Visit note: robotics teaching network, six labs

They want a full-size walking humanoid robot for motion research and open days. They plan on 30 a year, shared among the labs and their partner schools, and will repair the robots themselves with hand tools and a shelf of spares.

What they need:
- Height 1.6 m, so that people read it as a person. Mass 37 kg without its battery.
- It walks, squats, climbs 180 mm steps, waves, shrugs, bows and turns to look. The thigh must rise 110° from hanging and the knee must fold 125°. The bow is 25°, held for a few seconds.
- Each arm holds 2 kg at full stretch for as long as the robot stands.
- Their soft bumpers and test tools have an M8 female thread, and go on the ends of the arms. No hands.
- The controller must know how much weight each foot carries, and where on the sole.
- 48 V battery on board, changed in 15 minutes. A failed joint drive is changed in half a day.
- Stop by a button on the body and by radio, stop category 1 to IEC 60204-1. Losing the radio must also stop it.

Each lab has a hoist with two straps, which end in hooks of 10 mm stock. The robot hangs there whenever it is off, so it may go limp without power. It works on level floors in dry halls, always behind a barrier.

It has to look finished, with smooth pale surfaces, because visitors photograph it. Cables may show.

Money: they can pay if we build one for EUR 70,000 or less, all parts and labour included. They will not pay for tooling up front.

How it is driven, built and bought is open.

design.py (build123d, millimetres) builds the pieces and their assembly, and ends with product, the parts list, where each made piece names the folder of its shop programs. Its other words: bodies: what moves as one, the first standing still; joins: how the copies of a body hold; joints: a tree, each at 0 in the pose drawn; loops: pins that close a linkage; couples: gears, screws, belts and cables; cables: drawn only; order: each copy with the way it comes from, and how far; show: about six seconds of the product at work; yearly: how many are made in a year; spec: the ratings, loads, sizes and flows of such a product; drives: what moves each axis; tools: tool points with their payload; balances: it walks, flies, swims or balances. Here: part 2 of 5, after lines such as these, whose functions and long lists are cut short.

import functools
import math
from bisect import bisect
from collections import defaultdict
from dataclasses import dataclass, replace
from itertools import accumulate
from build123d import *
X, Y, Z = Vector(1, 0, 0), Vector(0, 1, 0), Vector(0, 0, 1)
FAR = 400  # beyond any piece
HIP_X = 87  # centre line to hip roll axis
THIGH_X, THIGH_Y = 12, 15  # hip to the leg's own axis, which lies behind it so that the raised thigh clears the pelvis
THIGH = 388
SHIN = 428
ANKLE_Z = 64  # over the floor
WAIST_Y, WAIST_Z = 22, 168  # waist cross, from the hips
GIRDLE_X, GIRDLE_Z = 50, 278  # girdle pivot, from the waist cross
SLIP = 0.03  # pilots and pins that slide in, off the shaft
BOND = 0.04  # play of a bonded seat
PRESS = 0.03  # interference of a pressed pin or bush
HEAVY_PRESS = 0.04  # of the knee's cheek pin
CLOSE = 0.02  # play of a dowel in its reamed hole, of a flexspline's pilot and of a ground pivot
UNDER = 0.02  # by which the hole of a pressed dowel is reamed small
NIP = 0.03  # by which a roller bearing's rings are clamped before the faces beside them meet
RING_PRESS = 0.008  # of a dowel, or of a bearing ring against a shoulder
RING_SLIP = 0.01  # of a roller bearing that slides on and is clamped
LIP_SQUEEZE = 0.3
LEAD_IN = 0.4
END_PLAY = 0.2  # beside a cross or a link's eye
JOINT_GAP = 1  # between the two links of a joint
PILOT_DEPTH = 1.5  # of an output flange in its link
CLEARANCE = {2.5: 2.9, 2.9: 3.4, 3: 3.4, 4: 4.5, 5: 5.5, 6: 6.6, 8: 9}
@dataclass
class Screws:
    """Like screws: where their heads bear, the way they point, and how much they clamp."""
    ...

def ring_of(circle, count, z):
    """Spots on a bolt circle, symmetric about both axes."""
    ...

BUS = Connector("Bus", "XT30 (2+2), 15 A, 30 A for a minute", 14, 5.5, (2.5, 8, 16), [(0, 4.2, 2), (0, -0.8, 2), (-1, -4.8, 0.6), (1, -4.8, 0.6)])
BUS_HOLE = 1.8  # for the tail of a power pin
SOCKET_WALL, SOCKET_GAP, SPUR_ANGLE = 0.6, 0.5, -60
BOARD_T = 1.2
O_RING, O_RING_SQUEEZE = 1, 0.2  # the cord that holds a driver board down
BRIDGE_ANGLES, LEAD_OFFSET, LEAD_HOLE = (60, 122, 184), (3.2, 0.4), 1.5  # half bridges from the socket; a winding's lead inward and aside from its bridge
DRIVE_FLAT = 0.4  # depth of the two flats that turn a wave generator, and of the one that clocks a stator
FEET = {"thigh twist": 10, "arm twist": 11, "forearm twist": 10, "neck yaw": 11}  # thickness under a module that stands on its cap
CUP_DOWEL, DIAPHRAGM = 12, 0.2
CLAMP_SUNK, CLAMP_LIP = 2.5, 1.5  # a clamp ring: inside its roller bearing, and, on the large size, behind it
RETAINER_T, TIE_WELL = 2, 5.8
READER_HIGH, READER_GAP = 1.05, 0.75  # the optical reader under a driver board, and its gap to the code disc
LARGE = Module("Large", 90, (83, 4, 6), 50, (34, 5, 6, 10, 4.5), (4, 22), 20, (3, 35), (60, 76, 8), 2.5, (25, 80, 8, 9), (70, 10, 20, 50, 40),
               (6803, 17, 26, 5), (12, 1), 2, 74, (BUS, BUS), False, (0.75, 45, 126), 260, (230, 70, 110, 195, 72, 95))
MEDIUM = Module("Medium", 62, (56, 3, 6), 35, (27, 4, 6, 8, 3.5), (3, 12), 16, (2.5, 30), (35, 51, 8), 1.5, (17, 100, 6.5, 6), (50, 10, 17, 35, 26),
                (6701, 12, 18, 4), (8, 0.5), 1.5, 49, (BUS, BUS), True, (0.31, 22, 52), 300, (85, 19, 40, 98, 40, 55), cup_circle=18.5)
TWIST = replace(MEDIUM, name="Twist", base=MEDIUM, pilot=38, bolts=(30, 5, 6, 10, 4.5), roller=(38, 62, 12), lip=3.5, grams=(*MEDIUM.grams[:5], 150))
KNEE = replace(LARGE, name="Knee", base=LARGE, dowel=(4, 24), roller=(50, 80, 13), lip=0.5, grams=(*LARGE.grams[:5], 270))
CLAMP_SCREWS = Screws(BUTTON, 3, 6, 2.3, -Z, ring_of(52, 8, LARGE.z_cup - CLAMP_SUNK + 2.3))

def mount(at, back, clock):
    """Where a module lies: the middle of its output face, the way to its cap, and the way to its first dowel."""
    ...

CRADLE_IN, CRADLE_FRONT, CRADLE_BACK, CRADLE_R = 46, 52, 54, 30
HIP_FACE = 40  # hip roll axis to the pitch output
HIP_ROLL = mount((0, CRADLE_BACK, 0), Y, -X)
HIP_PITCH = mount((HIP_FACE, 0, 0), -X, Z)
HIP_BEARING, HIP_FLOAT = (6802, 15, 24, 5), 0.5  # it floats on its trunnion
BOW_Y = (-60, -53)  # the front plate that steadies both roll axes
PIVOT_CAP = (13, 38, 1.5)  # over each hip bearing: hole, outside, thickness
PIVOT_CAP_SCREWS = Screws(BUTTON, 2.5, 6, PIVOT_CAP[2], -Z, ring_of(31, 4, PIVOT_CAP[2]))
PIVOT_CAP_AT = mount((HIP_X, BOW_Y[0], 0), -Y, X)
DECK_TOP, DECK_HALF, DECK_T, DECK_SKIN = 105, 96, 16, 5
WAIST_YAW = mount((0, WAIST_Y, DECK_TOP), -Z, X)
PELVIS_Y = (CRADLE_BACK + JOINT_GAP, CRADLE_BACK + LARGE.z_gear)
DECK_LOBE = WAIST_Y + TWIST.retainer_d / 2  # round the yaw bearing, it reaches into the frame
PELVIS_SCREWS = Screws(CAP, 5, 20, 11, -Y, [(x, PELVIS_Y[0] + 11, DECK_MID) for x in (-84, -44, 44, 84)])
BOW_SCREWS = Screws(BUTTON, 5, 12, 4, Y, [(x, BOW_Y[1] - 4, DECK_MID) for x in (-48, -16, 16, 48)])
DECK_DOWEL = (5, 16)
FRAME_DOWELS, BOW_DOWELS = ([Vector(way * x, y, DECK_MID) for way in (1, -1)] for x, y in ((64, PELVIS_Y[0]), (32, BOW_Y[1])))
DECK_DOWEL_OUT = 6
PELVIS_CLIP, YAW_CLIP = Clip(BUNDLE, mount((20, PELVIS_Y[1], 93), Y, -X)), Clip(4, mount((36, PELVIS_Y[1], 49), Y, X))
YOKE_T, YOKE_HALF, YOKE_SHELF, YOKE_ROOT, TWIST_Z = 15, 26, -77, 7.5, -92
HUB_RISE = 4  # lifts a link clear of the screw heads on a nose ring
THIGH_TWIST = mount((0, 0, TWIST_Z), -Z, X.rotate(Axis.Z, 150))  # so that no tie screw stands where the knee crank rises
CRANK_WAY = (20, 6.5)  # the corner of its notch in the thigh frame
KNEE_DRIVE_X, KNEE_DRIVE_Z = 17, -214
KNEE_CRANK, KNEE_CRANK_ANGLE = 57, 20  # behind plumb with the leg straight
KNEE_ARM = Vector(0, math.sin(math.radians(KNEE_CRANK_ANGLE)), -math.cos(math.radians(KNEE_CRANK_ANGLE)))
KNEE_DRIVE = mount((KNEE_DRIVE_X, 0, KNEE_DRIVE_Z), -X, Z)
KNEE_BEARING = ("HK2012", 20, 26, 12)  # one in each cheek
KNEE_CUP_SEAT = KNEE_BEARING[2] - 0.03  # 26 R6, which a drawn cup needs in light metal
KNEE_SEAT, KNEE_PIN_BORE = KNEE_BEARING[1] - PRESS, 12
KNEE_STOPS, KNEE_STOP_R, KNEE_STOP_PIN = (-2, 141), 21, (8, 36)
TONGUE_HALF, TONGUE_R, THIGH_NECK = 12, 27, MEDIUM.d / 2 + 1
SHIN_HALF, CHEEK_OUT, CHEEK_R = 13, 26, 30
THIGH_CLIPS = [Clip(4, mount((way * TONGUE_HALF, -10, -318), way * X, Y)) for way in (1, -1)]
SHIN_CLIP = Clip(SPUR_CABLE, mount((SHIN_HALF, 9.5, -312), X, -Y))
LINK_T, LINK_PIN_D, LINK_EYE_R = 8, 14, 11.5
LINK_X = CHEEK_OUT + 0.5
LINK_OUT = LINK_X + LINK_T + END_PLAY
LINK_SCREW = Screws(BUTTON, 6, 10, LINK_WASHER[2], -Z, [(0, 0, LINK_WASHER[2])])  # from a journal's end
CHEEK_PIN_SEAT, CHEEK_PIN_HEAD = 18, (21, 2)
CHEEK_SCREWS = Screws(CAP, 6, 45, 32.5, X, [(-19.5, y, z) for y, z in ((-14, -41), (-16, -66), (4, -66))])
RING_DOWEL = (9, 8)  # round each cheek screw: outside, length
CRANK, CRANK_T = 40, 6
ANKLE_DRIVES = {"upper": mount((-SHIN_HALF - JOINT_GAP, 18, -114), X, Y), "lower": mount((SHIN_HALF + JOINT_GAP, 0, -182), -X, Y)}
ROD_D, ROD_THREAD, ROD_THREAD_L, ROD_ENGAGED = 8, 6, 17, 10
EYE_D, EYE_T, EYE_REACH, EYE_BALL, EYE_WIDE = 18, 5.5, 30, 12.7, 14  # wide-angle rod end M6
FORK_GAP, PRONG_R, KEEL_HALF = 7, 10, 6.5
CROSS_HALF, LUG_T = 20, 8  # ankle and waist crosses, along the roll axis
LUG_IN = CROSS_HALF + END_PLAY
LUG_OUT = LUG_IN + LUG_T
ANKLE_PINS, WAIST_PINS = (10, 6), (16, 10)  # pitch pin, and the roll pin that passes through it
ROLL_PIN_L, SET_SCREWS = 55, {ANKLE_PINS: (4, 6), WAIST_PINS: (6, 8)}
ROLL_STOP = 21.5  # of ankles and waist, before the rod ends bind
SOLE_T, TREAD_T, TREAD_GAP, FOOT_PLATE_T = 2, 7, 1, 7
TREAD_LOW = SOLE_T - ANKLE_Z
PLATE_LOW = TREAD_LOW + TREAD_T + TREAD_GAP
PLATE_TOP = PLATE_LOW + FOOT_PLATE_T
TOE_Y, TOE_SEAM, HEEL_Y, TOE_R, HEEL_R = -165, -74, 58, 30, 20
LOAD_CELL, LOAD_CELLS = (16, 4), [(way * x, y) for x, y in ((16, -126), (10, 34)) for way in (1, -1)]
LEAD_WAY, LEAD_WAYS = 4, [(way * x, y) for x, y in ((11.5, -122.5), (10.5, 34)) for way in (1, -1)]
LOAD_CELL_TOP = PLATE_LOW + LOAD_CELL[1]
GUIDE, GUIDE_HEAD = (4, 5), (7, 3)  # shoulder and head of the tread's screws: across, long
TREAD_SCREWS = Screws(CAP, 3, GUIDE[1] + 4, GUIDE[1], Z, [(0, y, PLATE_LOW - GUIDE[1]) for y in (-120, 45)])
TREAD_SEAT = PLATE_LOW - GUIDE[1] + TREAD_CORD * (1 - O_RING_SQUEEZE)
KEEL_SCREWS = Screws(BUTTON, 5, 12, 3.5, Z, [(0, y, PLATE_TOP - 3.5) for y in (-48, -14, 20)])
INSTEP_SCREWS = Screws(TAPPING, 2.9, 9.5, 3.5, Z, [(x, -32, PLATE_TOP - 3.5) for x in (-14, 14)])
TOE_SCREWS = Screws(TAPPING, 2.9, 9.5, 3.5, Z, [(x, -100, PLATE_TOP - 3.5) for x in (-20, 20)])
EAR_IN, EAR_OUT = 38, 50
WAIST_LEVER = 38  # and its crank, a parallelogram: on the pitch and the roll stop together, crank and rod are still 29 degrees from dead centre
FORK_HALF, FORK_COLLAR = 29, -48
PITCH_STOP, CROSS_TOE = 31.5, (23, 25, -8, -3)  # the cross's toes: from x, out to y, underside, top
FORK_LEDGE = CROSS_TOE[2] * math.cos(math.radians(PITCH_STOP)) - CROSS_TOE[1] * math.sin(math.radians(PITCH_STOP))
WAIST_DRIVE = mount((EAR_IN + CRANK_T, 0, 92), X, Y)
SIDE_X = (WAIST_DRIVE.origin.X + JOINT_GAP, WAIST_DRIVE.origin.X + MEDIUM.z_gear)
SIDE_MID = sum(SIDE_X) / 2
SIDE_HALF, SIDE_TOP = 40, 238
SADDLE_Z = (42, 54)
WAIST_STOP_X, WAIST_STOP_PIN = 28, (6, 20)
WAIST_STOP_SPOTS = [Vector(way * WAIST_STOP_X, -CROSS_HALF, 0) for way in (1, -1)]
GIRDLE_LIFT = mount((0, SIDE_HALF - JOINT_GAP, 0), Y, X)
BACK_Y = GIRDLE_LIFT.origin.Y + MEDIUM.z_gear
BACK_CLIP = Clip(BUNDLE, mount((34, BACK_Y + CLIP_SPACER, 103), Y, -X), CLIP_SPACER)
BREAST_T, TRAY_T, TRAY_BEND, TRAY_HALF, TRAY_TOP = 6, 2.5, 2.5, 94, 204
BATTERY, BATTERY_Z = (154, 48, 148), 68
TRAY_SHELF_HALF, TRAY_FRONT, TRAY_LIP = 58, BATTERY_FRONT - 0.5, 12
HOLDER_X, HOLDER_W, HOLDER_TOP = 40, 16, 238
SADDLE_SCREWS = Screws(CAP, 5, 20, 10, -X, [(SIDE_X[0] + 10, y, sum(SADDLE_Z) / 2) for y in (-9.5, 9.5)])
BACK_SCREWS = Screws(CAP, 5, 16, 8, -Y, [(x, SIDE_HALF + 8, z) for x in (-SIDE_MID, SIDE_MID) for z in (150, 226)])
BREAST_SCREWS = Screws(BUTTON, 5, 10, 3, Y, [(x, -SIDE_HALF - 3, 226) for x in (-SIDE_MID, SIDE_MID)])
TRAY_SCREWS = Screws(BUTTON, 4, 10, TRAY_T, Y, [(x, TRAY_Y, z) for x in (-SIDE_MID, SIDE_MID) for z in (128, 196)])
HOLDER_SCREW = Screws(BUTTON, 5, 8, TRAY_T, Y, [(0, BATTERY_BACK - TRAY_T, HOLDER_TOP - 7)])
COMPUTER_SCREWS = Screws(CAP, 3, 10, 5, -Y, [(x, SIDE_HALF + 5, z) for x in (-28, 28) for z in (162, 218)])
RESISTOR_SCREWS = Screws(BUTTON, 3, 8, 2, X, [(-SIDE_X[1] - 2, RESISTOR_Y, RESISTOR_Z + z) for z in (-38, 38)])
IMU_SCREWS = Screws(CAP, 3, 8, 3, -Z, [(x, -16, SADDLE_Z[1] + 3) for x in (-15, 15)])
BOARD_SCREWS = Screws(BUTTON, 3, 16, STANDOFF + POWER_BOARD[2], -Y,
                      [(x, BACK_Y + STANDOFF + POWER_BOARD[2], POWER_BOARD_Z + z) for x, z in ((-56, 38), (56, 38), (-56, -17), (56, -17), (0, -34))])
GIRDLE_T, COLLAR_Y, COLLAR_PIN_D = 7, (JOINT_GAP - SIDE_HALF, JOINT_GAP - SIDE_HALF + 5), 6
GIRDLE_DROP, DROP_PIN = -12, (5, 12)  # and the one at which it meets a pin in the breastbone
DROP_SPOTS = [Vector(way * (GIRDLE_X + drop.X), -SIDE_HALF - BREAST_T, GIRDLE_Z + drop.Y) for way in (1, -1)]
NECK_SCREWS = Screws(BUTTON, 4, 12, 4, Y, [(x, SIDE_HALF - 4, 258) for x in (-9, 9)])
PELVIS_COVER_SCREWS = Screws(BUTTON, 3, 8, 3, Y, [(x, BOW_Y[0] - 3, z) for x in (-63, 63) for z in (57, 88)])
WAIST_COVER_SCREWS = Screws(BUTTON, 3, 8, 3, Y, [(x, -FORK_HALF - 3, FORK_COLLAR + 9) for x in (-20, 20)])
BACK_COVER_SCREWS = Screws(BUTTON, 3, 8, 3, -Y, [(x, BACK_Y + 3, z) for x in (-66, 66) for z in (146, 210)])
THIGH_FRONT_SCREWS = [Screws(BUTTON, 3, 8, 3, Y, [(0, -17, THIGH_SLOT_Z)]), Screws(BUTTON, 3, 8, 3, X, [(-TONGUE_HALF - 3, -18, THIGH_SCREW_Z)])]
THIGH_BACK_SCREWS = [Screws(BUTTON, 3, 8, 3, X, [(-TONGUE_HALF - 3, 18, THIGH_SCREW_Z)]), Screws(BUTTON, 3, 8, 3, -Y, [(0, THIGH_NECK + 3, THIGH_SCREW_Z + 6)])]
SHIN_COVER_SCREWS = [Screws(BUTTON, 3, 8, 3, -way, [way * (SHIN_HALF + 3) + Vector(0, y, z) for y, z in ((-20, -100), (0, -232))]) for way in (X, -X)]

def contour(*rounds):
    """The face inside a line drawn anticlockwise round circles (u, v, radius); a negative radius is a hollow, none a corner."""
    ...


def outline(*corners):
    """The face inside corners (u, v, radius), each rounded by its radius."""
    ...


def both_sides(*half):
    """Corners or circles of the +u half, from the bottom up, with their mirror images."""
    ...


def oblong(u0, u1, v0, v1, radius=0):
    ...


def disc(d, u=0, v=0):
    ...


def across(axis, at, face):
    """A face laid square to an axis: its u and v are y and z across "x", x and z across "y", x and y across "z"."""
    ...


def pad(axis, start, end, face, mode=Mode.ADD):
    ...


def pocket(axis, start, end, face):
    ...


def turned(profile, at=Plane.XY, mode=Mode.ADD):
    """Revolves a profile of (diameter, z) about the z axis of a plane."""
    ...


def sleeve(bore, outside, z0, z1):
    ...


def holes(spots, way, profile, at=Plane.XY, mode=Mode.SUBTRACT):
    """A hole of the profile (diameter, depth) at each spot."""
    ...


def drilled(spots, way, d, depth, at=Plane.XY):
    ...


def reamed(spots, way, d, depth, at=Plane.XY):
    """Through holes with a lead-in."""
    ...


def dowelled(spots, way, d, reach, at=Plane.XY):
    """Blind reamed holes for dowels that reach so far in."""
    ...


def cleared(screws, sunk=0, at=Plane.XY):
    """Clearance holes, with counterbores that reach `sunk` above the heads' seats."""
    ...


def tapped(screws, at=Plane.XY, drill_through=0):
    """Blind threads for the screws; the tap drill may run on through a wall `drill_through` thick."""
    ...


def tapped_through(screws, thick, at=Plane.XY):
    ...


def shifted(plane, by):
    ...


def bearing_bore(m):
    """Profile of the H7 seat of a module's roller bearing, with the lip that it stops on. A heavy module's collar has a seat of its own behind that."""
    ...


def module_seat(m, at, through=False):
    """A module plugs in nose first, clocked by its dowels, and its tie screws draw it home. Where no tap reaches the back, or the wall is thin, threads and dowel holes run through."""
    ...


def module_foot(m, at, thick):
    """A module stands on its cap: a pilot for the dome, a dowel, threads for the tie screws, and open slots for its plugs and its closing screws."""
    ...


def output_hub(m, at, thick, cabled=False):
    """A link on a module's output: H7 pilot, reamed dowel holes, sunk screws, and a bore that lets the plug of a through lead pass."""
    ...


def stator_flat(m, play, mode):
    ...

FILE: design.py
def socket_notches(m):
    innermost = {angle: (kind, r) for kind, r, angle in m.sockets.values()}
    return [oblong(r - kind.wide / 2 - 0.6, m.d, -kind.long / 2 - 0.6, kind.long / 2 + 0.6, 2.2).rotate(Axis.Z, angle) for angle, (kind, r) in innermost.items()]


def make_end_cap(m):
    """An O-ring in its spigot's rebate holds the board down; notches open the sockets, and a through lead passes the middle."""
    spigot, rebate, tip, dome = m.board_d + 0.1, m.board_d - 2.2 * O_RING, m.z_board + BOARD_T + 0.2, m.dome - 0.1
    with BuildPart() as cap:
        turned([(m.room, tip), (rebate, tip), (rebate, m.z_spigot), (spigot, m.z_spigot), (spigot, m.z_rear), (m.d, m.z_rear), (m.d, m.z_flange),
                (dome, m.z_flange), (dome, m.z_end - LEAD_IN), (dome - 2 * LEAD_IN, m.z_end), (m.tube[0], m.z_end), (m.tube[0], m.z_end - 1), (m.room, m.z_end - 1)])
        for notch in socket_notches(m):
            pocket("z", m.z_flange, m.z_end, notch)
        cleared(m.seat_screws)
        cleared(m.closing_screws)
        drilled(m.case_spots[1:], Z, m.dowel[0] + 0.2, m.web, Plane.XY.offset(m.z_rear))
    return cap.part


def flange_holes(m):
    """Threads and dowel holes right through; link and flexspline share them, unless that has a circle of its own."""
    thick, front = PILOT_DEPTH + m.z_cup, Plane.XY.offset(-PILOT_DEPTH)
    tapped_through(m.output_screws, thick)
    reamed(m.dowel_spots, Z, m.dowel_seat, thick, front)
    if m.cup_circle:
        between = Plane.XY.rotated((0, 0, m.cup_turn))
        tapped_through(m.cup_screws, thick, between)
        reamed(m.cup_spots, -Z, m.dowel_seat, thick, between.offset(m.z_cup_top - m.cup_screws.grip))


def make_output_flange(m):
    """Sits in the roller bearing, and centres the flexspline on one side and the link on the other."""
    pilot, seat, bore, spigot = m.pilot - SLIP, m.roller[0] + RING_PRESS, m.tube[0] + SLIP, m.spigot - CLOSE
    end, tip = m.z_cup - CLAMP_SUNK * m.clamped, m.z_cup + PILOT_DEPTH
    step = [(m.boss, end), (m.boss, m.z_cup), (spigot, m.z_cup)] if m is LARGE else [(spigot, end)]
    with BuildPart() as flange:
        turned([(bore, -PILOT_DEPTH), (pilot - 2 * LEAD_IN, -PILOT_DEPTH), (pilot, LEAD_IN - PILOT_DEPTH), (pilot, JOINT_GAP), (seat + 4, JOINT_GAP),
                (seat + 4, m.z_roller), (seat, m.z_roller), (seat, end - LEAD_IN), (seat - 2 * LEAD_IN, end), *step,
                (spigot, tip - 0.3), (spigot - 0.6, tip), (bore, tip)])
        flange_holes(m)
        if m is LARGE:
            tapped(CLAMP_SCREWS)
    return flange.part


def make_heavy_flange(m):
    """The roller bearing slides on from the front, and the link clamps its inner ring against the shoulder."""
    seat, bore, spigot = m.roller[0] - RING_SLIP, m.tube[0] + SLIP, m.spigot - CLOSE
    shoulder, tip = m.roller[2] - NIP, m.z_cup + PILOT_DEPTH
    back = [(m.hub_d, m.z_cup + CLAMP_LIP), (m.boss + 1, m.z_cup + CLAMP_LIP), (m.boss + 1, m.z_cup)] if m.base is LARGE else [(m.hub_d, m.z_cup)]
    with BuildPart() as flange:
        turned([(bore, -PILOT_DEPTH), (seat - 2 * LEAD_IN, -PILOT_DEPTH), (seat, LEAD_IN - PILOT_DEPTH), (seat, shoulder), (m.hub_d, shoulder),
                *back, (spigot, m.z_cup), (spigot, tip - LEAD_IN), (spigot - 2 * LEAD_IN, tip), (bore, tip)])
        flange_holes(m)
    return flange.part


def make_bearing_retainer(m):
    """Clamps the outer ring of a heavy roller bearing in its seat."""
    with BuildPart() as ring:
        turned(sleeve(m.roller[1] - 6, m.retainer_d, -RETAINER_T, 0))
        cleared(m.retainer_screws)
    return ring.part


def make_large_clamp_ring():
    """Holds the large flange in its roller bearing against the leg's tilting moment."""
    seat, z, bore = LARGE.roller[0], LARGE.z_cup, LARGE.boss + 0.1
    with BuildPart() as ring:
        turned([(bore, z - CLAMP_SUNK), (seat - 2 * LEAD_IN, z - CLAMP_SUNK), (seat - SLIP, z - CLAMP_SUNK + LEAD_IN), (seat - SLIP, z - NIP),
                (seat + 4, z - NIP), (seat + 4, z + CLAMP_LIP), (bore, z + CLAMP_LIP)])
        cleared(CLAMP_SCREWS, sunk=2)
    return ring.part


def make_medium_clamp_ring():
    """Lies between flange and flexspline, whose screws and dowels pass through it; its lip holds the roller bearing's inner ring."""
    m, seat, z = MEDIUM, MEDIUM.roller[0], MEDIUM.z_cup
    with BuildPart() as ring:
        turned([(m.spigot + 0.2, z - CLAMP_SUNK), (seat - 2 * LEAD_IN, z - CLAMP_SUNK), (seat - SLIP, z - CLAMP_SUNK + LEAD_IN), (seat - SLIP, z - NIP),
                (seat + 3, z - NIP), (seat + 3, z + 1), (m.boss + 1, z + 1), (m.boss + 1, z), (m.spigot + 0.2, z)])
        cleared(m.cup_screws)
        drilled(m.cup_spots, -Z, m.dowel[0] + CLOSE, CLAMP_SUNK, Plane.XY.offset(z))
    return ring.part


def make_cable_tube(m):
    """Guards the cable inside the rotor shaft, and brings the output's angle back to the board."""
    with BuildPart() as tube:
        turned(sleeve(m.tube[0] - 2 * m.tube[1], m.tube[0], -PILOT_DEPTH, m.z_rings))
    return tube.part


def drive_flats(m, play, end, mode):
    r = m.ball[1] / 2
    for way in (1, -1):
        pad("z", m.z_gear, end, oblong(way * (r - DRIVE_FLAT - play), way * (r + 0.5), -3, 3), mode)


def make_rotor_shaft(m):
    """Hollow; carries the wave generator in front of its bearings, and the magnets and the encoder ring behind them."""
    bore, nose, journal, hub = m.tube[0] + 1, m.ball[1] - BOND, m.ball[1] + RING_PRESS, m.motor[4]
    with BuildPart() as shaft:
        turned([(bore, m.z_gear), (nose - LEAD_IN, m.z_gear), (nose, m.z_gear + LEAD_IN), (nose, m.z_ball + m.seal - 1),
                (journal, m.z_ball + m.seal), (journal, m.z_boss - 1), (journal + 1.5, m.z_boss - 1),
                (journal + 1.5, m.z_boss + 0.5), (hub - BOND, m.z_boss + 0.5), (hub - BOND, m.z_rotor_end), (hub + 2, m.z_rotor_end),
                (hub + 2, m.z_rings - 1.5), (hub - 2 - BOND, m.z_rings - 1.5), (hub - 2 - BOND, m.z_rings), (hub - 4, m.z_rings),
                (hub - 4, m.z_rings - 3.5), (bore, m.z_rings - 3.5)])
        drive_flats(m, BOND / 2, m.z_case, Mode.SUBTRACT)
    return shaft.part


def make_nose_ring(m):
    """Houses the roller bearing of a module that stands on its cap; a heavy bearing lies over the heads of the tie screws."""
    outside = [(m.retainer_d, m.roller[2]), (m.retainer_d, 0)] if m.base else [(m.d, JOINT_GAP)]
    with BuildPart() as ring:
        turned([*bearing_bore(m), (m.d, m.z_gear), *outside])
        cleared(m.nose_screws)
        dowelled(m.case_spots, -Z, m.dowel[0] + CLOSE, m.case_out, Plane.XY.offset(m.z_gear))
        if m.base:
            drilled(m.nose_screws.spots, -Z, TIE_WELL, m.lip + NIP)
            tapped(m.retainer_screws)
    return ring.part


def make_driver_board(m):
    with BuildPart() as board:
        turned(sleeve(m.tube[0], m.board_d, 0, BOARD_T))
        drilled(m.lead_spots, Z, LEAD_HOLE, BOARD_T)
        for kind, r, _ in m.sockets.values():
            if kind is BUS:
                drilled([(r, y, 0) for _, y, _ in BUS.pins[:2]], Z, BUS_HOLE, BOARD_T)
    return board.part


# ---------------------------------------------------------------- Joint modules: bought parts

def make_circular_spline(m):
    """Its collar centres the module in the link and clamps the roller bearing; the fine teeth are smooth faces"""
    collar, teeth = m.roller[1] - SLIP, m.pitch_d + 0.1
    with BuildPart() as spline:
        turned([(m.roller[1] - 3, m.z_cup - NIP), (collar, m.z_cup - NIP), (collar, m.z_gear), (m.d, m.z_gear), (m.d, m.z_case), (collar, m.z_case),
                (collar, m.z_ball - 0.2), (m.roller[1] - 2, m.z_ball - 0.2), (m.roller[1] - 2, m.z_case), (teeth, m.z_case), (teeth, m.z_gear), (m.roller[1] - 2.5, m.z_gear)])
        cleared(m.seat_screws)
        tapped_through(m.closing_screws, m.gear[3])
        drilled(m.case_spots, Z, m.dowel[0], m.gear[3], Plane.XY.offset(m.z_gear))
    return spline.part


def make_flexspline(m):
    """A short cup, whose boss leaves the diaphragm 30% of the pitch diameter or more. On the two small sizes a rim on the boss clamps the roller bearing's inner ring."""
    cup, bore, seat, z = m.pitch_d - 0.3, m.tube[0] + 0.1, m.roller[0], m.z_cup
    top, recess, floor = m.z_cup_top, z + PILOT_DEPTH + 0.1, z + 0.5 + (CLAMP_LIP if m is LARGE else 1)
    rim = [(m.boss, z)] if m.clamped else [(seat, z), (seat, z - NIP), (seat + 3, z - NIP), (seat + 3, z + 1), (m.boss, z + 1)]
    with BuildPart() as spline:
        turned([(bore, recess), (m.spigot, recess), (m.spigot, z), *rim, (m.boss, floor), (cup, floor),
                (cup, m.z_case), (cup - 1.2, m.z_case), (cup - 1.2, floor + DIAPHRAGM), (m.boss, floor + DIAPHRAGM), (m.boss, top), (bore, top)])
        cleared(m.cup_screws)
        drilled(m.cup_spots, Z, m.dowel[0] + CLOSE, top - z, Plane.XY.offset(z))
    return spline.part


def make_wave_generator(m):
    """Cam and thin ball bearing centre themselves on an Oldham hub, which bears on the front rotor bearing; all are one body"""
    race, bore = m.pitch_d - 1.6, m.ball[1]
    with BuildPart() as cam:
        turned([(bore, m.z_gear), (race, m.z_gear), (race, m.z_case), (race - 2, m.z_case), (race - 2, m.z_case - 1), (race - 7, m.z_case - 1),
                (race - 7, m.z_case), (race - 10, m.z_case), (race - 10, m.z_gear + 2), (bore + 5, m.z_gear + 2), (bore + 5, m.z_case),
                (bore + 1.5, m.z_case), (bore + 1.5, m.z_ball + m.seal), (bore, m.z_ball + m.seal)])
        drive_flats(m, 0, m.z_case - 0.5, Mode.ADD)
    return cam.part


def make_shaft_seal(m):
    """Runs on the wave generator's hub, and keeps the grease from the motor."""
    bore, outside, z = m.ball[1] + 1.5 - LIP_SQUEEZE, m.ball[2] + LIP_SQUEEZE / 2, m.z_ball
    with BuildPart() as seal:
        turned([(bore, z), (bore + 0.6, z + 0.5), (outside - 1.5, z + 0.5), (outside - 1.5, z), (outside, z), (outside, z + m.seal), (outside - 1.5, z + m.seal), (bore, z + 0.8)])
    return seal.part


def make_tube_seal(m):
    """A V-ring on the cable tube: its lip runs on the rotor shaft's end, and keeps the grease from the encoders."""
    d, foot = m.tube[0], m.z_cup_top
    waist = (foot + m.z_gear) / 2
    with BuildPart() as seal:
        turned([(d - LIP_SQUEEZE / 2, foot), (d + 2.4, foot), (d + 2.4, waist - 0.2), (d + 0.9, waist), (d + 2.4, m.z_gear), (d + 1.9, m.z_gear + LIP_SQUEEZE / 2),
                (d - LIP_SQUEEZE / 2, waist + 0.2)])
    return seal.part


def make_o_ring(bore, cord=O_RING):
    with BuildPart() as ring:
        Torus((bore + cord) / 2, cord / 2)
    return ring.part


def make_grommet(d):
    with BuildPart() as grommet:
        turned([(d - 1, -1.8), (d - 0.2, -1.8), (d + 0.7, -1), (d, -1), (d, 0), (d + 2, 0), (d + 2, 0.6), (d, 0.6), (d - 1, 0)])
    return grommet.part


def plug_nose(kind):
    """Two cut corners keep it from being turned round; the socket's pins enter its bores."""
    x, y, (floor, rim, _) = kind.wide / 2 - SOCKET_WALL, kind.long / 2 - SOCKET_WALL, kind.heights
    with BuildPart(mode=Mode.PRIVATE) as nose:
        extrude(across("z", floor, outline(*both_sides((x, -y), (x, y - 1), (x - 1, y)))), amount=rim - floor, dir=Z)
        for u, v, d in kind.pins:
            extrude(across("z", floor, disc(d, u, v)), amount=rim - floor - 0.5, dir=Z, mode=Mode.SUBTRACT)
    return nose.part


def connector_outline(kind):
    return oblong(-kind.wide / 2, kind.wide / 2, -kind.long / 2, kind.long / 2, 1)


def make_socket(kind):
    with BuildPart() as socket:
        pad("z", 0, kind.heights[1], connector_outline(kind))
        add(plug_nose(kind), mode=Mode.SUBTRACT)
    return socket.part


def make_plug(kind, high=None):
    _, rim, top = kind.heights
    with BuildPart() as plug:
        add(plug_nose(kind))
        pad("z", rim, rim + high if high else top, connector_outline(kind))
    return plug.part


def make_stator(m):
    outside, stack, length, bore, _ = m.motor
    with BuildPart() as stator:
        turned([(bore, m.z_stack), (outside - 2 * LEAD_IN, m.z_stack), (outside, m.z_stack + LEAD_IN), (outside, m.z_stack + stack), (bore, m.z_stack + stack)])
        stator_flat(m, 0, Mode.SUBTRACT)
        turned(sleeve(bore + 1.5, outside - 3.2, m.z_winding, m.z_winding + length))  # potted windings
        for spot in m.lead_spots:  # three leads, cranked over the rotor and up through the board
            root, over = spot.normalized() * (bore / 2 + 2), m.z_rings + 0.6
            pad("z", m.z_winding + length, over, disc(LEAD_HOLE, root.X, root.Y))
            pad("z", over, over + 0.7, contour((root.X, root.Y, 1), (spot.X, spot.Y, 1)))
            pad("z", over + 0.7, m.z_board + BOARD_T + 0.5, disc(LEAD_HOLE - 0.1, spot.X, spot.Y))
    return stator.part


def make_rotor(m):
    with BuildPart() as rotor:
        turned(sleeve(m.motor[4], m.motor[3] - 1.2, m.z_stack - 1, m.z_rotor_end))
    return rotor.part


def make_motor_encoder_ring(m):
    """A reflective code disc, which no magnet near it disturbs."""
    with BuildPart() as ring:
        turned(sleeve(m.motor[4] - 2, m.motor[4] + 5, m.z_rings - 1.5, m.z_board - READER_HIGH - READER_GAP))
    return ring.part


def make_output_encoder_ring(m):
    """Its reader stands over its outer edge, where the field is 47 to 85 mT all round."""
    with BuildPart() as ring:
        turned(sleeve(m.tube[0] + BOND, m.tube[0] + 6, m.z_rings - 2.5, m.z_rings))
    return ring.part


def make_bearing_ring(bore, outside, width, outer):
    """One ring of a sealed rolling bearing; the rolling elements are a ridge on the inner ring"""
    race, rise = (bore + outside) / 2 + (0.06 if outer else 0), (outside - bore) / 5
    seat = outside if outer else bore
    with BuildPart() as ring:
        turned([(seat, 0), (race, 0), (race, (width - rise) / 2), (race + rise, width / 2), (race, (width + rise) / 2), (race, width), (seat, width)])
    return ring.part


# ---------------------------------------------------------------- Pelvis and hips

def make_pelvis_frame():
    """Carries both hip roll modules behind the hips"""
    front, back = PELVIS_Y
    with BuildPart() as frame:
        pad("y", front, back, contour(*both_sides((22, -4, -14), (HIP_X, 0, LARGE.d / 2), (DECK_HALF - 6, DECK_TOP - 6, 6))))
        pocket("y", front + 6, back, oblong(-80, 80, 54, 84, 8))
        pocket("y", front, back, oblong(-30, 30, 22, 44, 8))
        pocket("y", front, DECK_LOBE + 0.5, oblong(-36, 36, DECK_TOP - DECK_T - 0.5, DECK_TOP + 8, 7))
        for x in (-HIP_X, HIP_X):
            module_seat(LARGE, shifted(HIP_ROLL, X * x))
        cleared(PELVIS_SCREWS, sunk=8)
        drilled(FRAME_DOWELS, Y, DECK_DOWEL[0] + CLOSE, back - front)
        tapped(PELVIS_CLIP.screws(1, -1))
        tapped(YAW_CLIP.screws())
    return frame.part


def make_pelvis_deck():
    """Joins frame and bow, and carries the waist yaw module"""
    low = DECK_TOP - DECK_T
    with BuildPart() as deck:
        pad("z", low, DECK_TOP, outline(*both_sides((74, BOW_Y[1]), (DECK_HALF, -20, 10), (DECK_HALF, PELVIS_Y[0]), (26, PELVIS_Y[0], 8), (14, DECK_LOBE, 8))))
        for way in (1, -1):
            pocket("z", low, DECK_TOP - DECK_SKIN, oblong(way * 42, way * 84, -24, 36, 8))
        pad("z", DECK_TOP - TWIST.z_gear, low, disc(TWIST.d + 2, 0, WAIST_Y))
        module_seat(TWIST, WAIST_YAW)
        tapped(PELVIS_SCREWS)
        tapped(BOW_SCREWS)
        for spots, way in ((FRAME_DOWELS, -Y), (BOW_DOWELS, Y)):
            dowelled(spots, way, DECK_DOWEL[0] - UNDER, DECK_DOWEL[1] - DECK_DOWEL_OUT)
    return deck.part


def make_pelvis_bow():
    """Its two teardrop arms carry the front bearings of the hip roll axes; above them it is drawn in for the raised thighs."""
    front, back = BOW_Y
    outside, width = HIP_BEARING[2] - RING_PRESS, HIP_BEARING[3]
    with BuildPart() as bow:
        pad("y", front, back, contour(*both_sides((58, 19, -8), (HIP_X, 0, 22), (HIP_X - 1, 26, 8), (75, 42, -7), (61, DECK_TOP - 6, 6))))
        holes([(x, back, 0) for x in (-HIP_X, HIP_X)], -Y,
              [(outside + 2 * LEAD_IN, 0), (outside, LEAD_IN), (outside, width), (outside - 3, width), (outside - 3, back - front)])
        cleared(BOW_SCREWS, sunk=3)
        drilled(BOW_DOWELS, -Y, DECK_DOWEL[0] + CLOSE, back - front)
        tapped_through(PELVIS_COVER_SCREWS, back - front)
        for x in (0, -2 * HIP_X):
            tapped_through(PIVOT_CAP_SCREWS, back - front, shifted(PIVOT_CAP_AT, X * x))
    return bow.part


def make_hip_pivot_cap():
    hole, outside, thick = PIVOT_CAP
    with BuildPart() as cap:
        turned(sleeve(hole, outside, 0, thick))
        cleared(PIVOT_CAP_SCREWS)
    return cap.part


def make_hip_cradle():
    """A U on the roll output: the pitch module plugs into its outer wall, and a trunnion in front runs in the bow."""
    inner, outer = HIP_FACE - LARGE.z_gear, HIP_FACE - JOINT_GAP
    cheek = lambda x: contour((x, 0, CRADLE_R), (outer, -CRADLE_R), (outer, CRADLE_R))
    journal, shoulder, reach = HIP_BEARING[1] - CLOSE, JOINT_GAP - HIP_FLOAT, JOINT_GAP + HIP_BEARING[3] + HIP_FLOAT
    with BuildPart() as cradle:
        pad("x", inner, outer, contour((CRADLE_BACK, -CRADLE_R), (CRADLE_BACK, CRADLE_R), (CRADLE_IN, CRADLE_R), (0, 0, LARGE.d / 2), (-CRADLE_IN, CRADLE_R),
                                       (-CRADLE_FRONT, CRADLE_R), (-CRADLE_FRONT, -CRADLE_R), (-CRADLE_IN, -CRADLE_R), (0, 0, LARGE.d / 2), (CRADLE_IN, -CRADLE_R)))
        pad("y", CRADLE_IN, CRADLE_BACK, cheek(0))
        pad("y", -CRADLE_FRONT, -CRADLE_IN, cheek(-9))
        holes([(0, -CRADLE_FRONT, 0)], -Y, [(journal + 3, 0), (journal + 3, shoulder), (journal, shoulder),
                                            (journal, reach - LEAD_IN), (journal - 2 * LEAD_IN, reach)], mode=Mode.ADD)
        module_seat(LARGE, HIP_PITCH, through=True)
        output_hub(LARGE, HIP_ROLL, CRADLE_BACK - CRADLE_IN)
        drilled(ring_of(LARGE.bolts[0], LARGE.bolts[2], -CRADLE_BACK - CRADLE_FRONT), Z, 10.5, CRADLE_FRONT - CRADLE_IN, HIP_ROLL)  # for the driver
    return cradle.part


@functools.cache
def make_left_hip_yoke():
    """A stout L from the pitch output down and back to the twist module; it takes the hip's whole roll moment round a filleted corner."""
    outer, under, y, r = HIP_FACE + YOKE_T, TWIST_Z + HUB_RISE, THIGH_Y, 32
    tip = THIGH_X - YOKE_HALF
    with BuildPart() as yoke:
        pad("y", -r, y + YOKE_HALF, outline((tip, under), (outer, under, YOKE_ROOT + 6), (outer, r), (HIP_FACE, r), (HIP_FACE, YOKE_SHELF, YOKE_ROOT), (tip, YOKE_SHELF)))
        pad("x", tip, outer, contour((0, 0, r), (y - YOKE_HALF, YOKE_SHELF + YOKE_ROOT), (y - YOKE_HALF, under),
                                     (y + YOKE_HALF, under), (y + YOKE_HALF, YOKE_SHELF + YOKE_ROOT), (r + 20, -20, -20)), Mode.INTERSECT)
        pocket("z", under, YOKE_SHELF, (oblong(tip - 1, THIGH_X, -FAR, FAR) - disc(2 * YOKE_HALF, THIGH_X, y)).face())
        pad("z", TWIST_Z, under, disc(TWIST.hub_d, THIGH_X, y))
        output_hub(LARGE, HIP_PITCH, YOKE_T, cabled=True)
        output_hub(TWIST, shifted(THIGH_TWIST, (THIGH_X, y, 0)), YOKE_SHELF - TWIST_Z)
    return yoke.part


def make_right_hip_yoke():
    return mirror(make_left_hip_yoke(), Plane.YZ)


# ---------------------------------------------------------------- Thigh and knee

@functools.cache
def make_left_thigh_frame():
    """One piece from the twist module's foot, past the knee drive's seat, to the tongue of the knee."""
    top = TWIST_Z - TWIST.z_flange
    neck, seat_back = top - FEET["thigh twist"], KNEE_DRIVE_X - KNEE.z_gear
    with BuildPart() as frame:
        pad("x", -TONGUE_HALF, TONGUE_HALF, contour(*both_sides(
            (0, -THIGH, TONGUE_R), (26, 31 - THIGH, -12), (54, 66 - THIGH, -40), (44, KNEE_DRIVE_Z - 60, -20), (0, KNEE_DRIVE_Z, LARGE.d / 2 + 4),
            (THIGH_NECK + 12, KNEE_DRIVE_Z + 47, -12), (THIGH_NECK, top))))
        pad("x", TONGUE_HALF, KNEE_DRIVE_X, disc(KNEE.retainer_d, 0, KNEE_DRIVE_Z))
        pad("z", neck, top, contour(*both_sides((TONGUE_HALF, -THIGH_NECK), (0, 0, MEDIUM.d / 2), (TONGUE_HALF, THIGH_NECK))))
        pocket("x", -TONGUE_HALF, seat_back, disc(LARGE.d + 1, 0, KNEE_DRIVE_Z))
        pocket("x", -TONGUE_HALF, TONGUE_HALF, contour((0, KNEE_DRIVE_Z - 66, 11), (0, KNEE_DRIVE_Z - 86, 7.5)))
        module_seat(KNEE, KNEE_DRIVE)
        module_foot(TWIST, THIGH_TWIST, top - neck + 4)
        pocket("z", neck, top, oblong(CRANK_WAY[0], FAR, CRANK_WAY[1], FAR, 4.2))
        for z, d in ((-THIGH, KNEE_SEAT), (KNEE_STOP_R - THIGH, KNEE_STOP_PIN[0] - UNDER)):
            reamed([(-TONGUE_HALF, 0, z)], X, d, 2 * TONGUE_HALF)
        for screws in (*THIGH_FRONT_SCREWS, *THIGH_BACK_SCREWS, *(clip.screws() for clip in THIGH_CLIPS)):
            tapped(screws)
    return frame.part


def make_right_thigh_frame():
    return mirror(make_left_thigh_frame(), Plane.YZ)


def flipped(screws):
    """The same screws, front to back."""
    flip = lambda v: Vector(v) - Y * (2 * Vector(v).Y)
    return Screws(screws.kind, screws.d, screws.length, screws.grip, flip(screws.way), [flip(spot) for spot in screws.spots])


def make_knee_crank(stock=0):
    """On the knee module's output, in that module's coordinates. The link's journal is one piece with it, and is ground by `stock` a side"""
    boss, end = KNEE_DRIVE_X - LINK_X, KNEE_DRIVE_X - LINK_OUT
    with BuildPart() as crank:
        pad("z", -HUB_RISE, 0, disc(KNEE.hub_d))
        pad("z", boss, -HUB_RISE, contour((0, 0, KNEE.hub_d / 2), (KNEE_CRANK, 0, LINK_EYE_R - 2.5)))
        pad("z", end, boss, disc(LINK_PIN_D - SLIP + 2 * stock, KNEE_CRANK))
        output_hub(KNEE, Plane.XY, -boss)
        tapped(LINK_SCREW, mount((KNEE_CRANK, 0, end), -Z, X), drill_through=-end)
    return crank.part


def make_knee_link():
    """Closes the parallelogram from the crank to the outer cheek"""
    length = THIGH + KNEE_DRIVE_Z
    with BuildPart() as link:
        pad("z", 0, LINK_T, contour(*both_sides((0, 0, LINK_EYE_R), (25.5, 24, -20), (25.5, length - 24, -20), (0, length, LINK_EYE_R))))
        reamed([(0, y, LINK_T) for y in (0, length)], -Z, LINK_PIN_D + 2, LINK_T)
    return link.part


def make_headed_pin(d, pressed, running):
    """A pin with a pressed end below z = 0, a journal above it and a flat head."""
    tight, journal = d + PRESS, d - SLIP
    with BuildPart() as pin:
        turned([(0, -pressed), (tight - 2 * LEAD_IN, -pressed), (tight, LEAD_IN - pressed), (tight, -0.5), (journal, 0), (journal, running),
                (d + 4, running), (d + 4, running + 1.5), (d + 3, running + 2), (0, running + 2)])
    return pin.part


def make_cheek_pin():
    """Pressed through the loose cheek from behind, up to its head; the link runs between its shoulder and a screwed washer"""
    (head, thick), tight, journal = CHEEK_PIN_HEAD, CHEEK_PIN_SEAT + HEAVY_PRESS, LINK_PIN_D - SLIP
    shoulder, end = LINK_X - SHIN_HALF, LINK_OUT - SHIN_HALF
    with BuildPart() as pin:
        turned([(0, END_PLAY), (head, END_PLAY), (head, thick), (tight, thick), (tight, shoulder - LEAD_IN), (tight - LEAD_IN, shoulder),
                (journal, shoulder), (journal, end - LEAD_IN), (journal - 2 * LEAD_IN, end), (0, end)])
        tapped(LINK_SCREW, Plane.XY.offset(end))
    return pin.part


def make_ring_dowel():
    """Three of them locate each cheek, and take its torque into the shin"""
    with BuildPart() as ring:
        turned(sleeve(CLEARANCE[CHEEK_SCREWS.d], RING_DOWEL[0] - SLIP, 0, RING_DOWEL[1]))
    return ring.part


def ring_dowel_seats(side, way):
    drilled([(side * SHIN_HALF, y, z) for _, y, z in CHEEK_SCREWS.spots], way, RING_DOWEL[0], RING_DOWEL[1] / 2 + 0.1)


def knee_cheek(way, *lever):
    """A cheek on the side `way`: the seat of its needle bearing, and the groove whose ends meet the stop pin."""
    (_, bore, _, width), outside = KNEE_BEARING, KNEE_CUP_SEAT
    (straight, folded), (pin, length) = KNEE_STOPS, KNEE_STOP_PIN
    play = math.degrees(END_PLAY / KNEE_STOP_R)
    pad("x", way * SHIN_HALF, way * CHEEK_OUT, contour((0, 0, CHEEK_R), *((y, z, 9) for _, y, z in CHEEK_SCREWS.spots[1:]), *lever))
    holes([X * way * SHIN_HALF], X * way, [(outside + 2 * LEAD_IN, 0), (outside, LEAD_IN), (outside, width), (bore + 0.5, width), (bore + 0.5, CHEEK_OUT - SHIN_HALF)])
    arc = Edge.make_circle(KNEE_STOP_R, start_angle=90 - folded + play, end_angle=90 - straight - play)
    pocket("x", way * SHIN_HALF, way * (length / 2 + 0.5), Face(Wire([arc]).offset_2d(pin / 2 + END_PLAY)))


@functools.cache
def make_left_outer_knee_cheek():
    """Carries the link's pin, as the knee's lever."""
    lever = KNEE_ARM * KNEE_CRANK
    head, thick = CHEEK_PIN_HEAD
    with BuildPart() as cheek:
        knee_cheek(1, (lever.Y, lever.Z, 15))
        holes([lever + X * SHIN_HALF], X, [(head + 2, 0), (head + 2, thick), (CHEEK_PIN_SEAT + 2 * LEAD_IN, thick),
                                           (CHEEK_PIN_SEAT, thick + LEAD_IN), (CHEEK_PIN_SEAT, CHEEK_OUT - SHIN_HALF)])
        tapped_through(CHEEK_SCREWS, CHEEK_OUT - SHIN_HALF)
        ring_dowel_seats(1, X)
    return cheek.part


def make_right_outer_knee_cheek():
    return mirror(make_left_outer_knee_cheek(), Plane.YZ)


@functools.cache
def make_left_inner_knee_cheek():
    with BuildPart() as cheek:
        knee_cheek(-1)
        cleared(CHEEK_SCREWS, sunk=6.5)
        ring_dowel_seats(-1, -X)
    return cheek.part


def make_right_inner_knee_cheek():
    return mirror(make_left_inner_knee_cheek(), Plane.YZ)


def make_knee_pin():
    """Pressed through the tongue; its hardened ends are the raceways of the needles."""
    d, end = KNEE_BEARING[1], CHEEK_OUT
    with BuildPart() as pin:
        turned([(KNEE_PIN_BORE, -end), (d - 1, -end), (d, 1 - end), (d, end - 1), (d - 1, end), (KNEE_PIN_BORE, end)])
    return pin.part


# ---------------------------------------------------------------- Shin, ankle and foot

def make_left_shin_frame():
    """Holds the two ankle modules, one from either side, and ends in the ankle's fork."""
    upper, lower = ((drive.origin.Y, drive.origin.Z, MEDIUM.d / 2) for drive in ANKLE_DRIVES.values())
    r, step = MEDIUM.d / 2, MEDIUM.z_gear - JOINT_GAP - SHIN_HALF
    with BuildPart() as frame:
        pad("x", -SHIN_HALF, SHIN_HALF, contour((0, -SHIN, PRONG_R), (53, lower[1] - 62, -40), lower, upper, (0, -40, 10), (-19, -37, 7), lower, (-53, lower[1] - 62, -40)))
        for way, drive, rib in zip((-1, 1), ANKLE_DRIVES.values(), (upper[0] - r - 0.5, -FAR)):
            z = drive.origin.Z
            pocket("x", -way * SHIN_HALF, -way * step, oblong(rib, FAR, z - r - 0.5, z + r + 0.5, r))
            pocket("x", way * SHIN_HALF, way * 5, contour((0, -256, 7), (0, -296, 6.5)))
            module_seat(MEDIUM, drive)
        pocket("y", -r, r, contour((0, 30 - SHIN, FORK_GAP), (0, -20 - SHIN, FORK_GAP)))
        drilled([(SHIN_HALF, 0, -SHIN)], -X, ANKLE_PINS[0] + 2, 2 * SHIN_HALF)
        cleared(CHEEK_SCREWS)
        for side in (1, -1):
            ring_dowel_seats(side, -side * X)
        for screws in (*SHIN_COVER_SCREWS, SHIN_CLIP.screws()):
            tapped(screws)
    return frame.part


def make_right_shin_frame():
    return mirror(make_left_shin_frame(), Plane.YZ)


def make_crank(length):
    """Works a push rod of ankle or waist, in its module's coordinates"""
    with BuildPart() as crank:
        pad("z", -CRANK_T, 0, contour((0, 0, 20.5), (length, 0, 7)))
        output_hub(MEDIUM, Plane.XY, CRANK_T)
        drilled([(length, 0, 0)], -Z, ROD_THREAD, CRANK_T)
    return crank.part


def make_ankle_crank():
    return make_crank(CRANK)


def make_waist_crank():
    return make_crank(WAIST_LEVER)


def rod_length(span):
    return round(span - 2 * (EYE_REACH - ROD_ENGAGED))


def make_push_rod(span):
    """Threaded at both ends for rod ends whose balls are `span` apart."""
    half = rod_length(span) / 2
    shoulder = half - ROD_THREAD_L
    end = [(ROD_D, shoulder), (ROD_THREAD, shoulder), (ROD_THREAD, half - 0.7), (ROD_THREAD - 1.4, half), (0, half)]
    with BuildPart() as rod:
        turned([(d, -z) for d, z in end[::-1]] + end)
    return rod.part


def crank_ball(drive):
    return drive.from_local_coords((WAIST_LEVER if drive is WAIST_DRIVE else CRANK, 0, -CRANK_T - EYE_WIDE / 2))


def heel_ball(drive):
    return Vector(math.copysign(KEEL_HALF + EYE_WIDE / 2, drive.origin.X), CRANK, 0)


WAIST_BALL = Vector(EAR_IN - EYE_WIDE / 2, WAIST_LEVER, 0)
ROD_SPANS = {f"{name.title()} ankle rod": (crank_ball(drive) - heel_ball(drive) + Z * SHIN).length for name, drive in ANKLE_DRIVES.items()}
ROD_SPANS["Waist rod"] = (crank_ball(WAIST_DRIVE) - WAIST_BALL).length


def make_cross(half_width, profile, pins):
    """The block of a pin-and-block universal joint."""
    with BuildPart() as cross:
        pad("x", -half_width, half_width, profile)
        reamed([(half_width, 0, 0)], -X, pins[0], 2 * half_width)
        reamed([(0, -CROSS_HALF, 0)], Y, pins[1], 2 * CROSS_HALF)
    return cross.part


def make_ankle_cross():
    return make_cross(FORK_GAP - END_PLAY, oblong(-CROSS_HALF, CROSS_HALF, -8, 8, 3), ANKLE_PINS)

def make_pitch_pin(half_length, pins):
    """The roll pin passes through its middle, and a set screw along its axis locks the two together."""
    d, (lock, length) = pins[0] - SLIP, SET_SCREWS[pins]
    free = half_length - pins[1] / 2 - length - 1
    with BuildPart() as pin:
        turned([(0, -half_length), (d - 2 * LEAD_IN, -half_length), (d, LEAD_IN - half_length), (d, half_length - LEAD_IN), (d - 2 * LEAD_IN, half_length), (0, half_length)])
        drilled([(-d, 0, 0)], X, pins[1] + 0.2, 2 * d)
        holes([(0, 0, half_length)], -Z, [(CLEARANCE[lock], 0), (CLEARANCE[lock], free), (lock, free), (lock, half_length)])
    return pin.part


def make_ankle_pin():
    return make_pitch_pin(SHIN_HALF, ANKLE_PINS)


def make_ankle_fork():
    """The foot's keel: two lugs for the roll pin, the heel lever for both rods, and the dark rib along the instep. The saddle between the lugs is the roll stop for the shin's fork."""
    tilt = math.radians(ROLL_STOP)
    saddle = -(PRONG_R + KEEL_HALF * math.sin(tilt)) / math.cos(tilt)
    with BuildPart() as fork:
        pad("x", -KEEL_HALF, KEEL_HALF, outline((TOE_SEAM + 6, PLATE_TOP), (30, PLATE_TOP), (CRANK + 7, -8, 6), (CRANK + 7, 7, 6), (LUG_IN, 7), (LUG_IN, saddle, 6.2),
                                                (-LUG_IN, saddle, 6.2), (-LUG_IN, 7), (-LUG_OUT, 7, 2), (-LUG_OUT, -17, 7), (TOE_SEAM + 6, -27)))
        holes([(0, -LUG_OUT, 0)], Y, [(ANKLE_PINS[1] + 2, 0), (ANKLE_PINS[1] + 2, 2 * LUG_OUT + 2), (0, 2 * LUG_OUT + 4.4)])
        drilled([(KEEL_HALF, CRANK, 0)], -X, ROD_THREAD + 0.1, 2 * KEEL_HALF)
        tapped(KEEL_SCREWS)
    return fork.part


def footprint():
    return contour((0, TOE_Y + TOE_R, TOE_R), (0, HEEL_Y - HEEL_R, HEEL_R))


def make_foot_plate():
    with BuildPart() as plate:
        pad("z", PLATE_LOW, PLATE_TOP, footprint())
        for spots, d, top in ((LOAD_CELLS, LOAD_CELL[0], LOAD_CELL_TOP), (LEAD_WAYS, LEAD_WAY, PLATE_TOP)):
            drilled([(x, y, PLATE_LOW) for x, y in spots], Z, d, top - PLATE_LOW)
        for screws in (KEEL_SCREWS, INSTEP_SCREWS, TOE_SCREWS):
            cleared(screws, sunk=FOOT_PLATE_T - screws.grip)
        tapped_through(TREAD_SCREWS, FOOT_PLATE_T)
    return plate.part


def make_tread_plate():
    """Rocks on the crowned buttons of the four load cells, so that they take all of the weight and no moment. It slides on two shoulder screws, which take the shear"""
    with BuildPart() as tread:
        pad("z", TREAD_LOW, TREAD_LOW + TREAD_T, footprint())
        well, guide, seat = GUIDE_HEAD[0] + 1, GUIDE[0] + 0.1, TREAD_SEAT - TREAD_LOW
        holes([(x, y, TREAD_LOW) for x, y, _ in TREAD_SCREWS.spots], Z, [(well, 0), (well, seat), (guide, seat), (guide, TREAD_T)])
    return tread.part


def make_sole():
    with BuildPart() as sole:
        pad("z", -ANKLE_Z, TREAD_LOW, footprint())
        drilled([(x, y, -ANKLE_Z) for x, y, _ in TREAD_SCREWS.spots], Z, GUIDE_HEAD[0] + 1, SOLE_T)
    return sole.part


# ---------------------------------------------------------------- Waist and torso

def make_waist_fork():
    """Widens from the yaw output to two ears, which reach back as levers for the waist rods; the ledge inside each ear is a pitch stop."""
    foot, collar, floor = WAIST_YAW.origin.Z - WAIST_Z, FORK_COLLAR, -34
    with BuildPart() as fork:
        pad("y", -30, 60, outline(*both_sides((FORK_HALF, collar), (EAR_OUT, -18, 8), (EAR_OUT, 24), (EAR_IN, 24), (EAR_IN, FORK_LEDGE), (CROSS_TOE[0], FORK_LEDGE), (CROSS_TOE[0], floor))))
        pad("x", -EAR_OUT, EAR_OUT, contour((-FORK_HALF, collar), (FORK_HALF, collar), (WAIST_LEVER + 2, -22, -12), (WAIST_LEVER, 0, 8), (WAIST_LEVER - 8, 22, -15), (0, 0, 20), (-19, -20, 10)), Mode.INTERSECT)
        pad("z", foot + HUB_RISE, collar, disc(56))
        pad("z", foot, foot + HUB_RISE, disc(TWIST.hub_d))
        output_hub(TWIST, shifted(WAIST_YAW, (0, -WAIST_Y, -WAIST_Z)), floor - foot)
        drilled([(EAR_OUT, 0, 0)], -X, WAIST_PINS[0] + 2, 2 * EAR_OUT)
        drilled([(EAR_OUT, WAIST_LEVER, 0)], -X, ROD_THREAD + 0.1, 2 * EAR_OUT)
        tapped(WAIST_COVER_SCREWS)
    return fork.part


def make_waist_cross():
    """Two pins in its front face are the roll stops; at either pitch stop, two of its four toes lie flat on the fork's ledges."""
    (inner, reach, under, top), half = CROSS_TOE, 15
    heel = reach - (half + under) / math.tan(math.radians(PITCH_STOP))
    with BuildPart() as cross:
        add(make_cross(EAR_IN - END_PLAY, outline(*both_sides((heel, -half), (reach, under), (reach, top), (CROSS_HALF, top), (CROSS_HALF, half, 9))), WAIST_PINS))
        for way in (1, -1):
            pocket("y", way * CROSS_HALF, way * reach, oblong(-inner, inner, -half, half))
        dowelled(WAIST_STOP_SPOTS, Y, WAIST_STOP_PIN[0] - UNDER, WAIST_STOP_PIN[1] - LUG_T)
    return cross.part


def make_waist_pin():
    return make_pitch_pin(EAR_OUT, WAIST_PINS)


def make_waist_saddle():
    """The torso's floor, with two lugs for the roll pin; the front one has shoulders that meet the cross's stop pins"""
    low, top = SADDLE_Z
    wing, shoulder = WAIST_STOP_X + 2, WAIST_STOP_X * math.sin(math.radians(ROLL_STOP)) + WAIST_STOP_PIN[0] / 2
    with BuildPart() as saddle:
        pad("z", low, top, outline(*both_sides((SIDE_X[0], -LUG_OUT), (SIDE_X[0], 15), (18, 15), (18, LUG_OUT))))
        pad("y", LUG_IN, LUG_OUT, contour(*both_sides((0, 0, 12), (18, low - 8), (18, low))))
        pad("y", -LUG_OUT, -LUG_IN, contour(*both_sides((0, 0, 12), (19, shoulder - 6.5, -6.5), (wing, shoulder), (wing, low))))
        for way in (1, -1):
            pocket("y", LUG_OUT - 2.5, LUG_OUT, oblong(way * 7, way * 30, 19, 36, 7))  # room for the nuts of the rods' lower ends
        drilled([(0, -LUG_OUT, 0)], Y, WAIST_PINS[1] + 2, 2 * LUG_OUT)
        for turn in (0, 180):
            tapped(SADDLE_SCREWS, Plane.XY.rotated((0, 0, turn)))
        tapped(IMU_SCREWS)
    return saddle.part


def make_torso_side():
    """Carries a waist module; drilled alike in front and behind, so that it suits either side"""
    left = lambda s: Screws(s.kind, s.d, s.length, s.grip, s.way, [spot for spot in s.spots if spot[0] > 0])
    with BuildPart() as side:
        pad("x", *SIDE_X, outline(*both_sides((22, SADDLE_Z[0] - 1, 4), (SIDE_HALF, 70, 20), (SIDE_HALF, SIDE_TOP, 3))))
        pocket("x", *SIDE_X, oblong(-20, 20, 132, 218, 12))
        module_seat(MEDIUM, WAIST_DRIVE)
        cleared(SADDLE_SCREWS, sunk=6)
        for screws in (left(BACK_SCREWS), left(TRAY_SCREWS)):
            tapped(screws)
            tapped(flipped(screws))
        for screws in (RESISTOR_SCREWS, flipped(RESISTOR_SCREWS)):
            tapped(screws, Plane.XY.rotated((0, 0, 180)))
    return side.part


def make_back_plate():
    """Carries both girdle modules, the neck, the computer, the power board and the leg cables' clips"""
    relief = WAIST_LEVER + EYE_D / 2 + 2
    with BuildPart() as plate:
        pad("y", SIDE_HALF, BACK_Y, contour(*both_sides((21, 104, 7), (38, 131, -8), (66, 146, 7), (GIRDLE_X, GIRDLE_Z, MEDIUM.d / 2), (11, GIRDLE_Z - 1, -7))))
        pocket("y", SIDE_HALF + COMPUTER_SCREWS.grip, BACK_Y, oblong(-40, 40, 150, 226, 8))
        pocket("y", SIDE_HALF, BACK_Y, oblong(-28, 28, 231, 248, 7))  # cable way
        for way in (1, -1):
            pocket("y", SIDE_HALF, relief, oblong(way * 19, way * 60, 85, 138, 7))  # room for the waist rods' upper ends
        for x in (-GIRDLE_X, GIRDLE_X):
            module_seat(MEDIUM, shifted(GIRDLE_LIFT, (x, 0, GIRDLE_Z)))
        cleared(BACK_SCREWS, sunk=8)
        cleared(COMPUTER_SCREWS)
        for screws in (BOARD_SCREWS, BACK_COVER_SCREWS, NECK_SCREWS):
            tapped(screws)
        tapped_through(BACK_CLIP.screws(1, -1), BACK_Y - relief)
    return plate.part


def make_breastbone():
    """Ties the torso's sides in front, and carries the collar bones' pivots, their lower stops and the battery's holders."""
    front = -SIDE_HALF - BREAST_T
    with BuildPart() as bone:
        pad("y", front, -SIDE_HALF, contour(*both_sides((SIDE_MID, 225, 8), (GIRDLE_X, GIRDLE_Z, 12), (14, 276, -14))))
        reamed([(x, front, GIRDLE_Z) for x in (-GIRDLE_X, GIRDLE_X)], Y, COLLAR_PIN_D + 2, BREAST_T)
        pocket("y", front, -SIDE_HALF, oblong(-32, 32, 225, 246, 8))  # cable way
        cleared(BREAST_SCREWS, sunk=3)
        reamed(DROP_SPOTS, Y, DROP_PIN[0] - UNDER, BREAST_T)
        for x in (-HOLDER_X, HOLDER_X):
            tapped_through(HOLDER_SCREW, BREAST_T, shifted(Plane.XY, X * x))
    return bone.part


def tray_back():
    return outline(*both_sides((TRAY_SHELF_HALF, BATTERY_Z + TRAY_BEND + 12), (TRAY_HALF, 124, 6), (TRAY_HALF, TRAY_TOP, 6)))
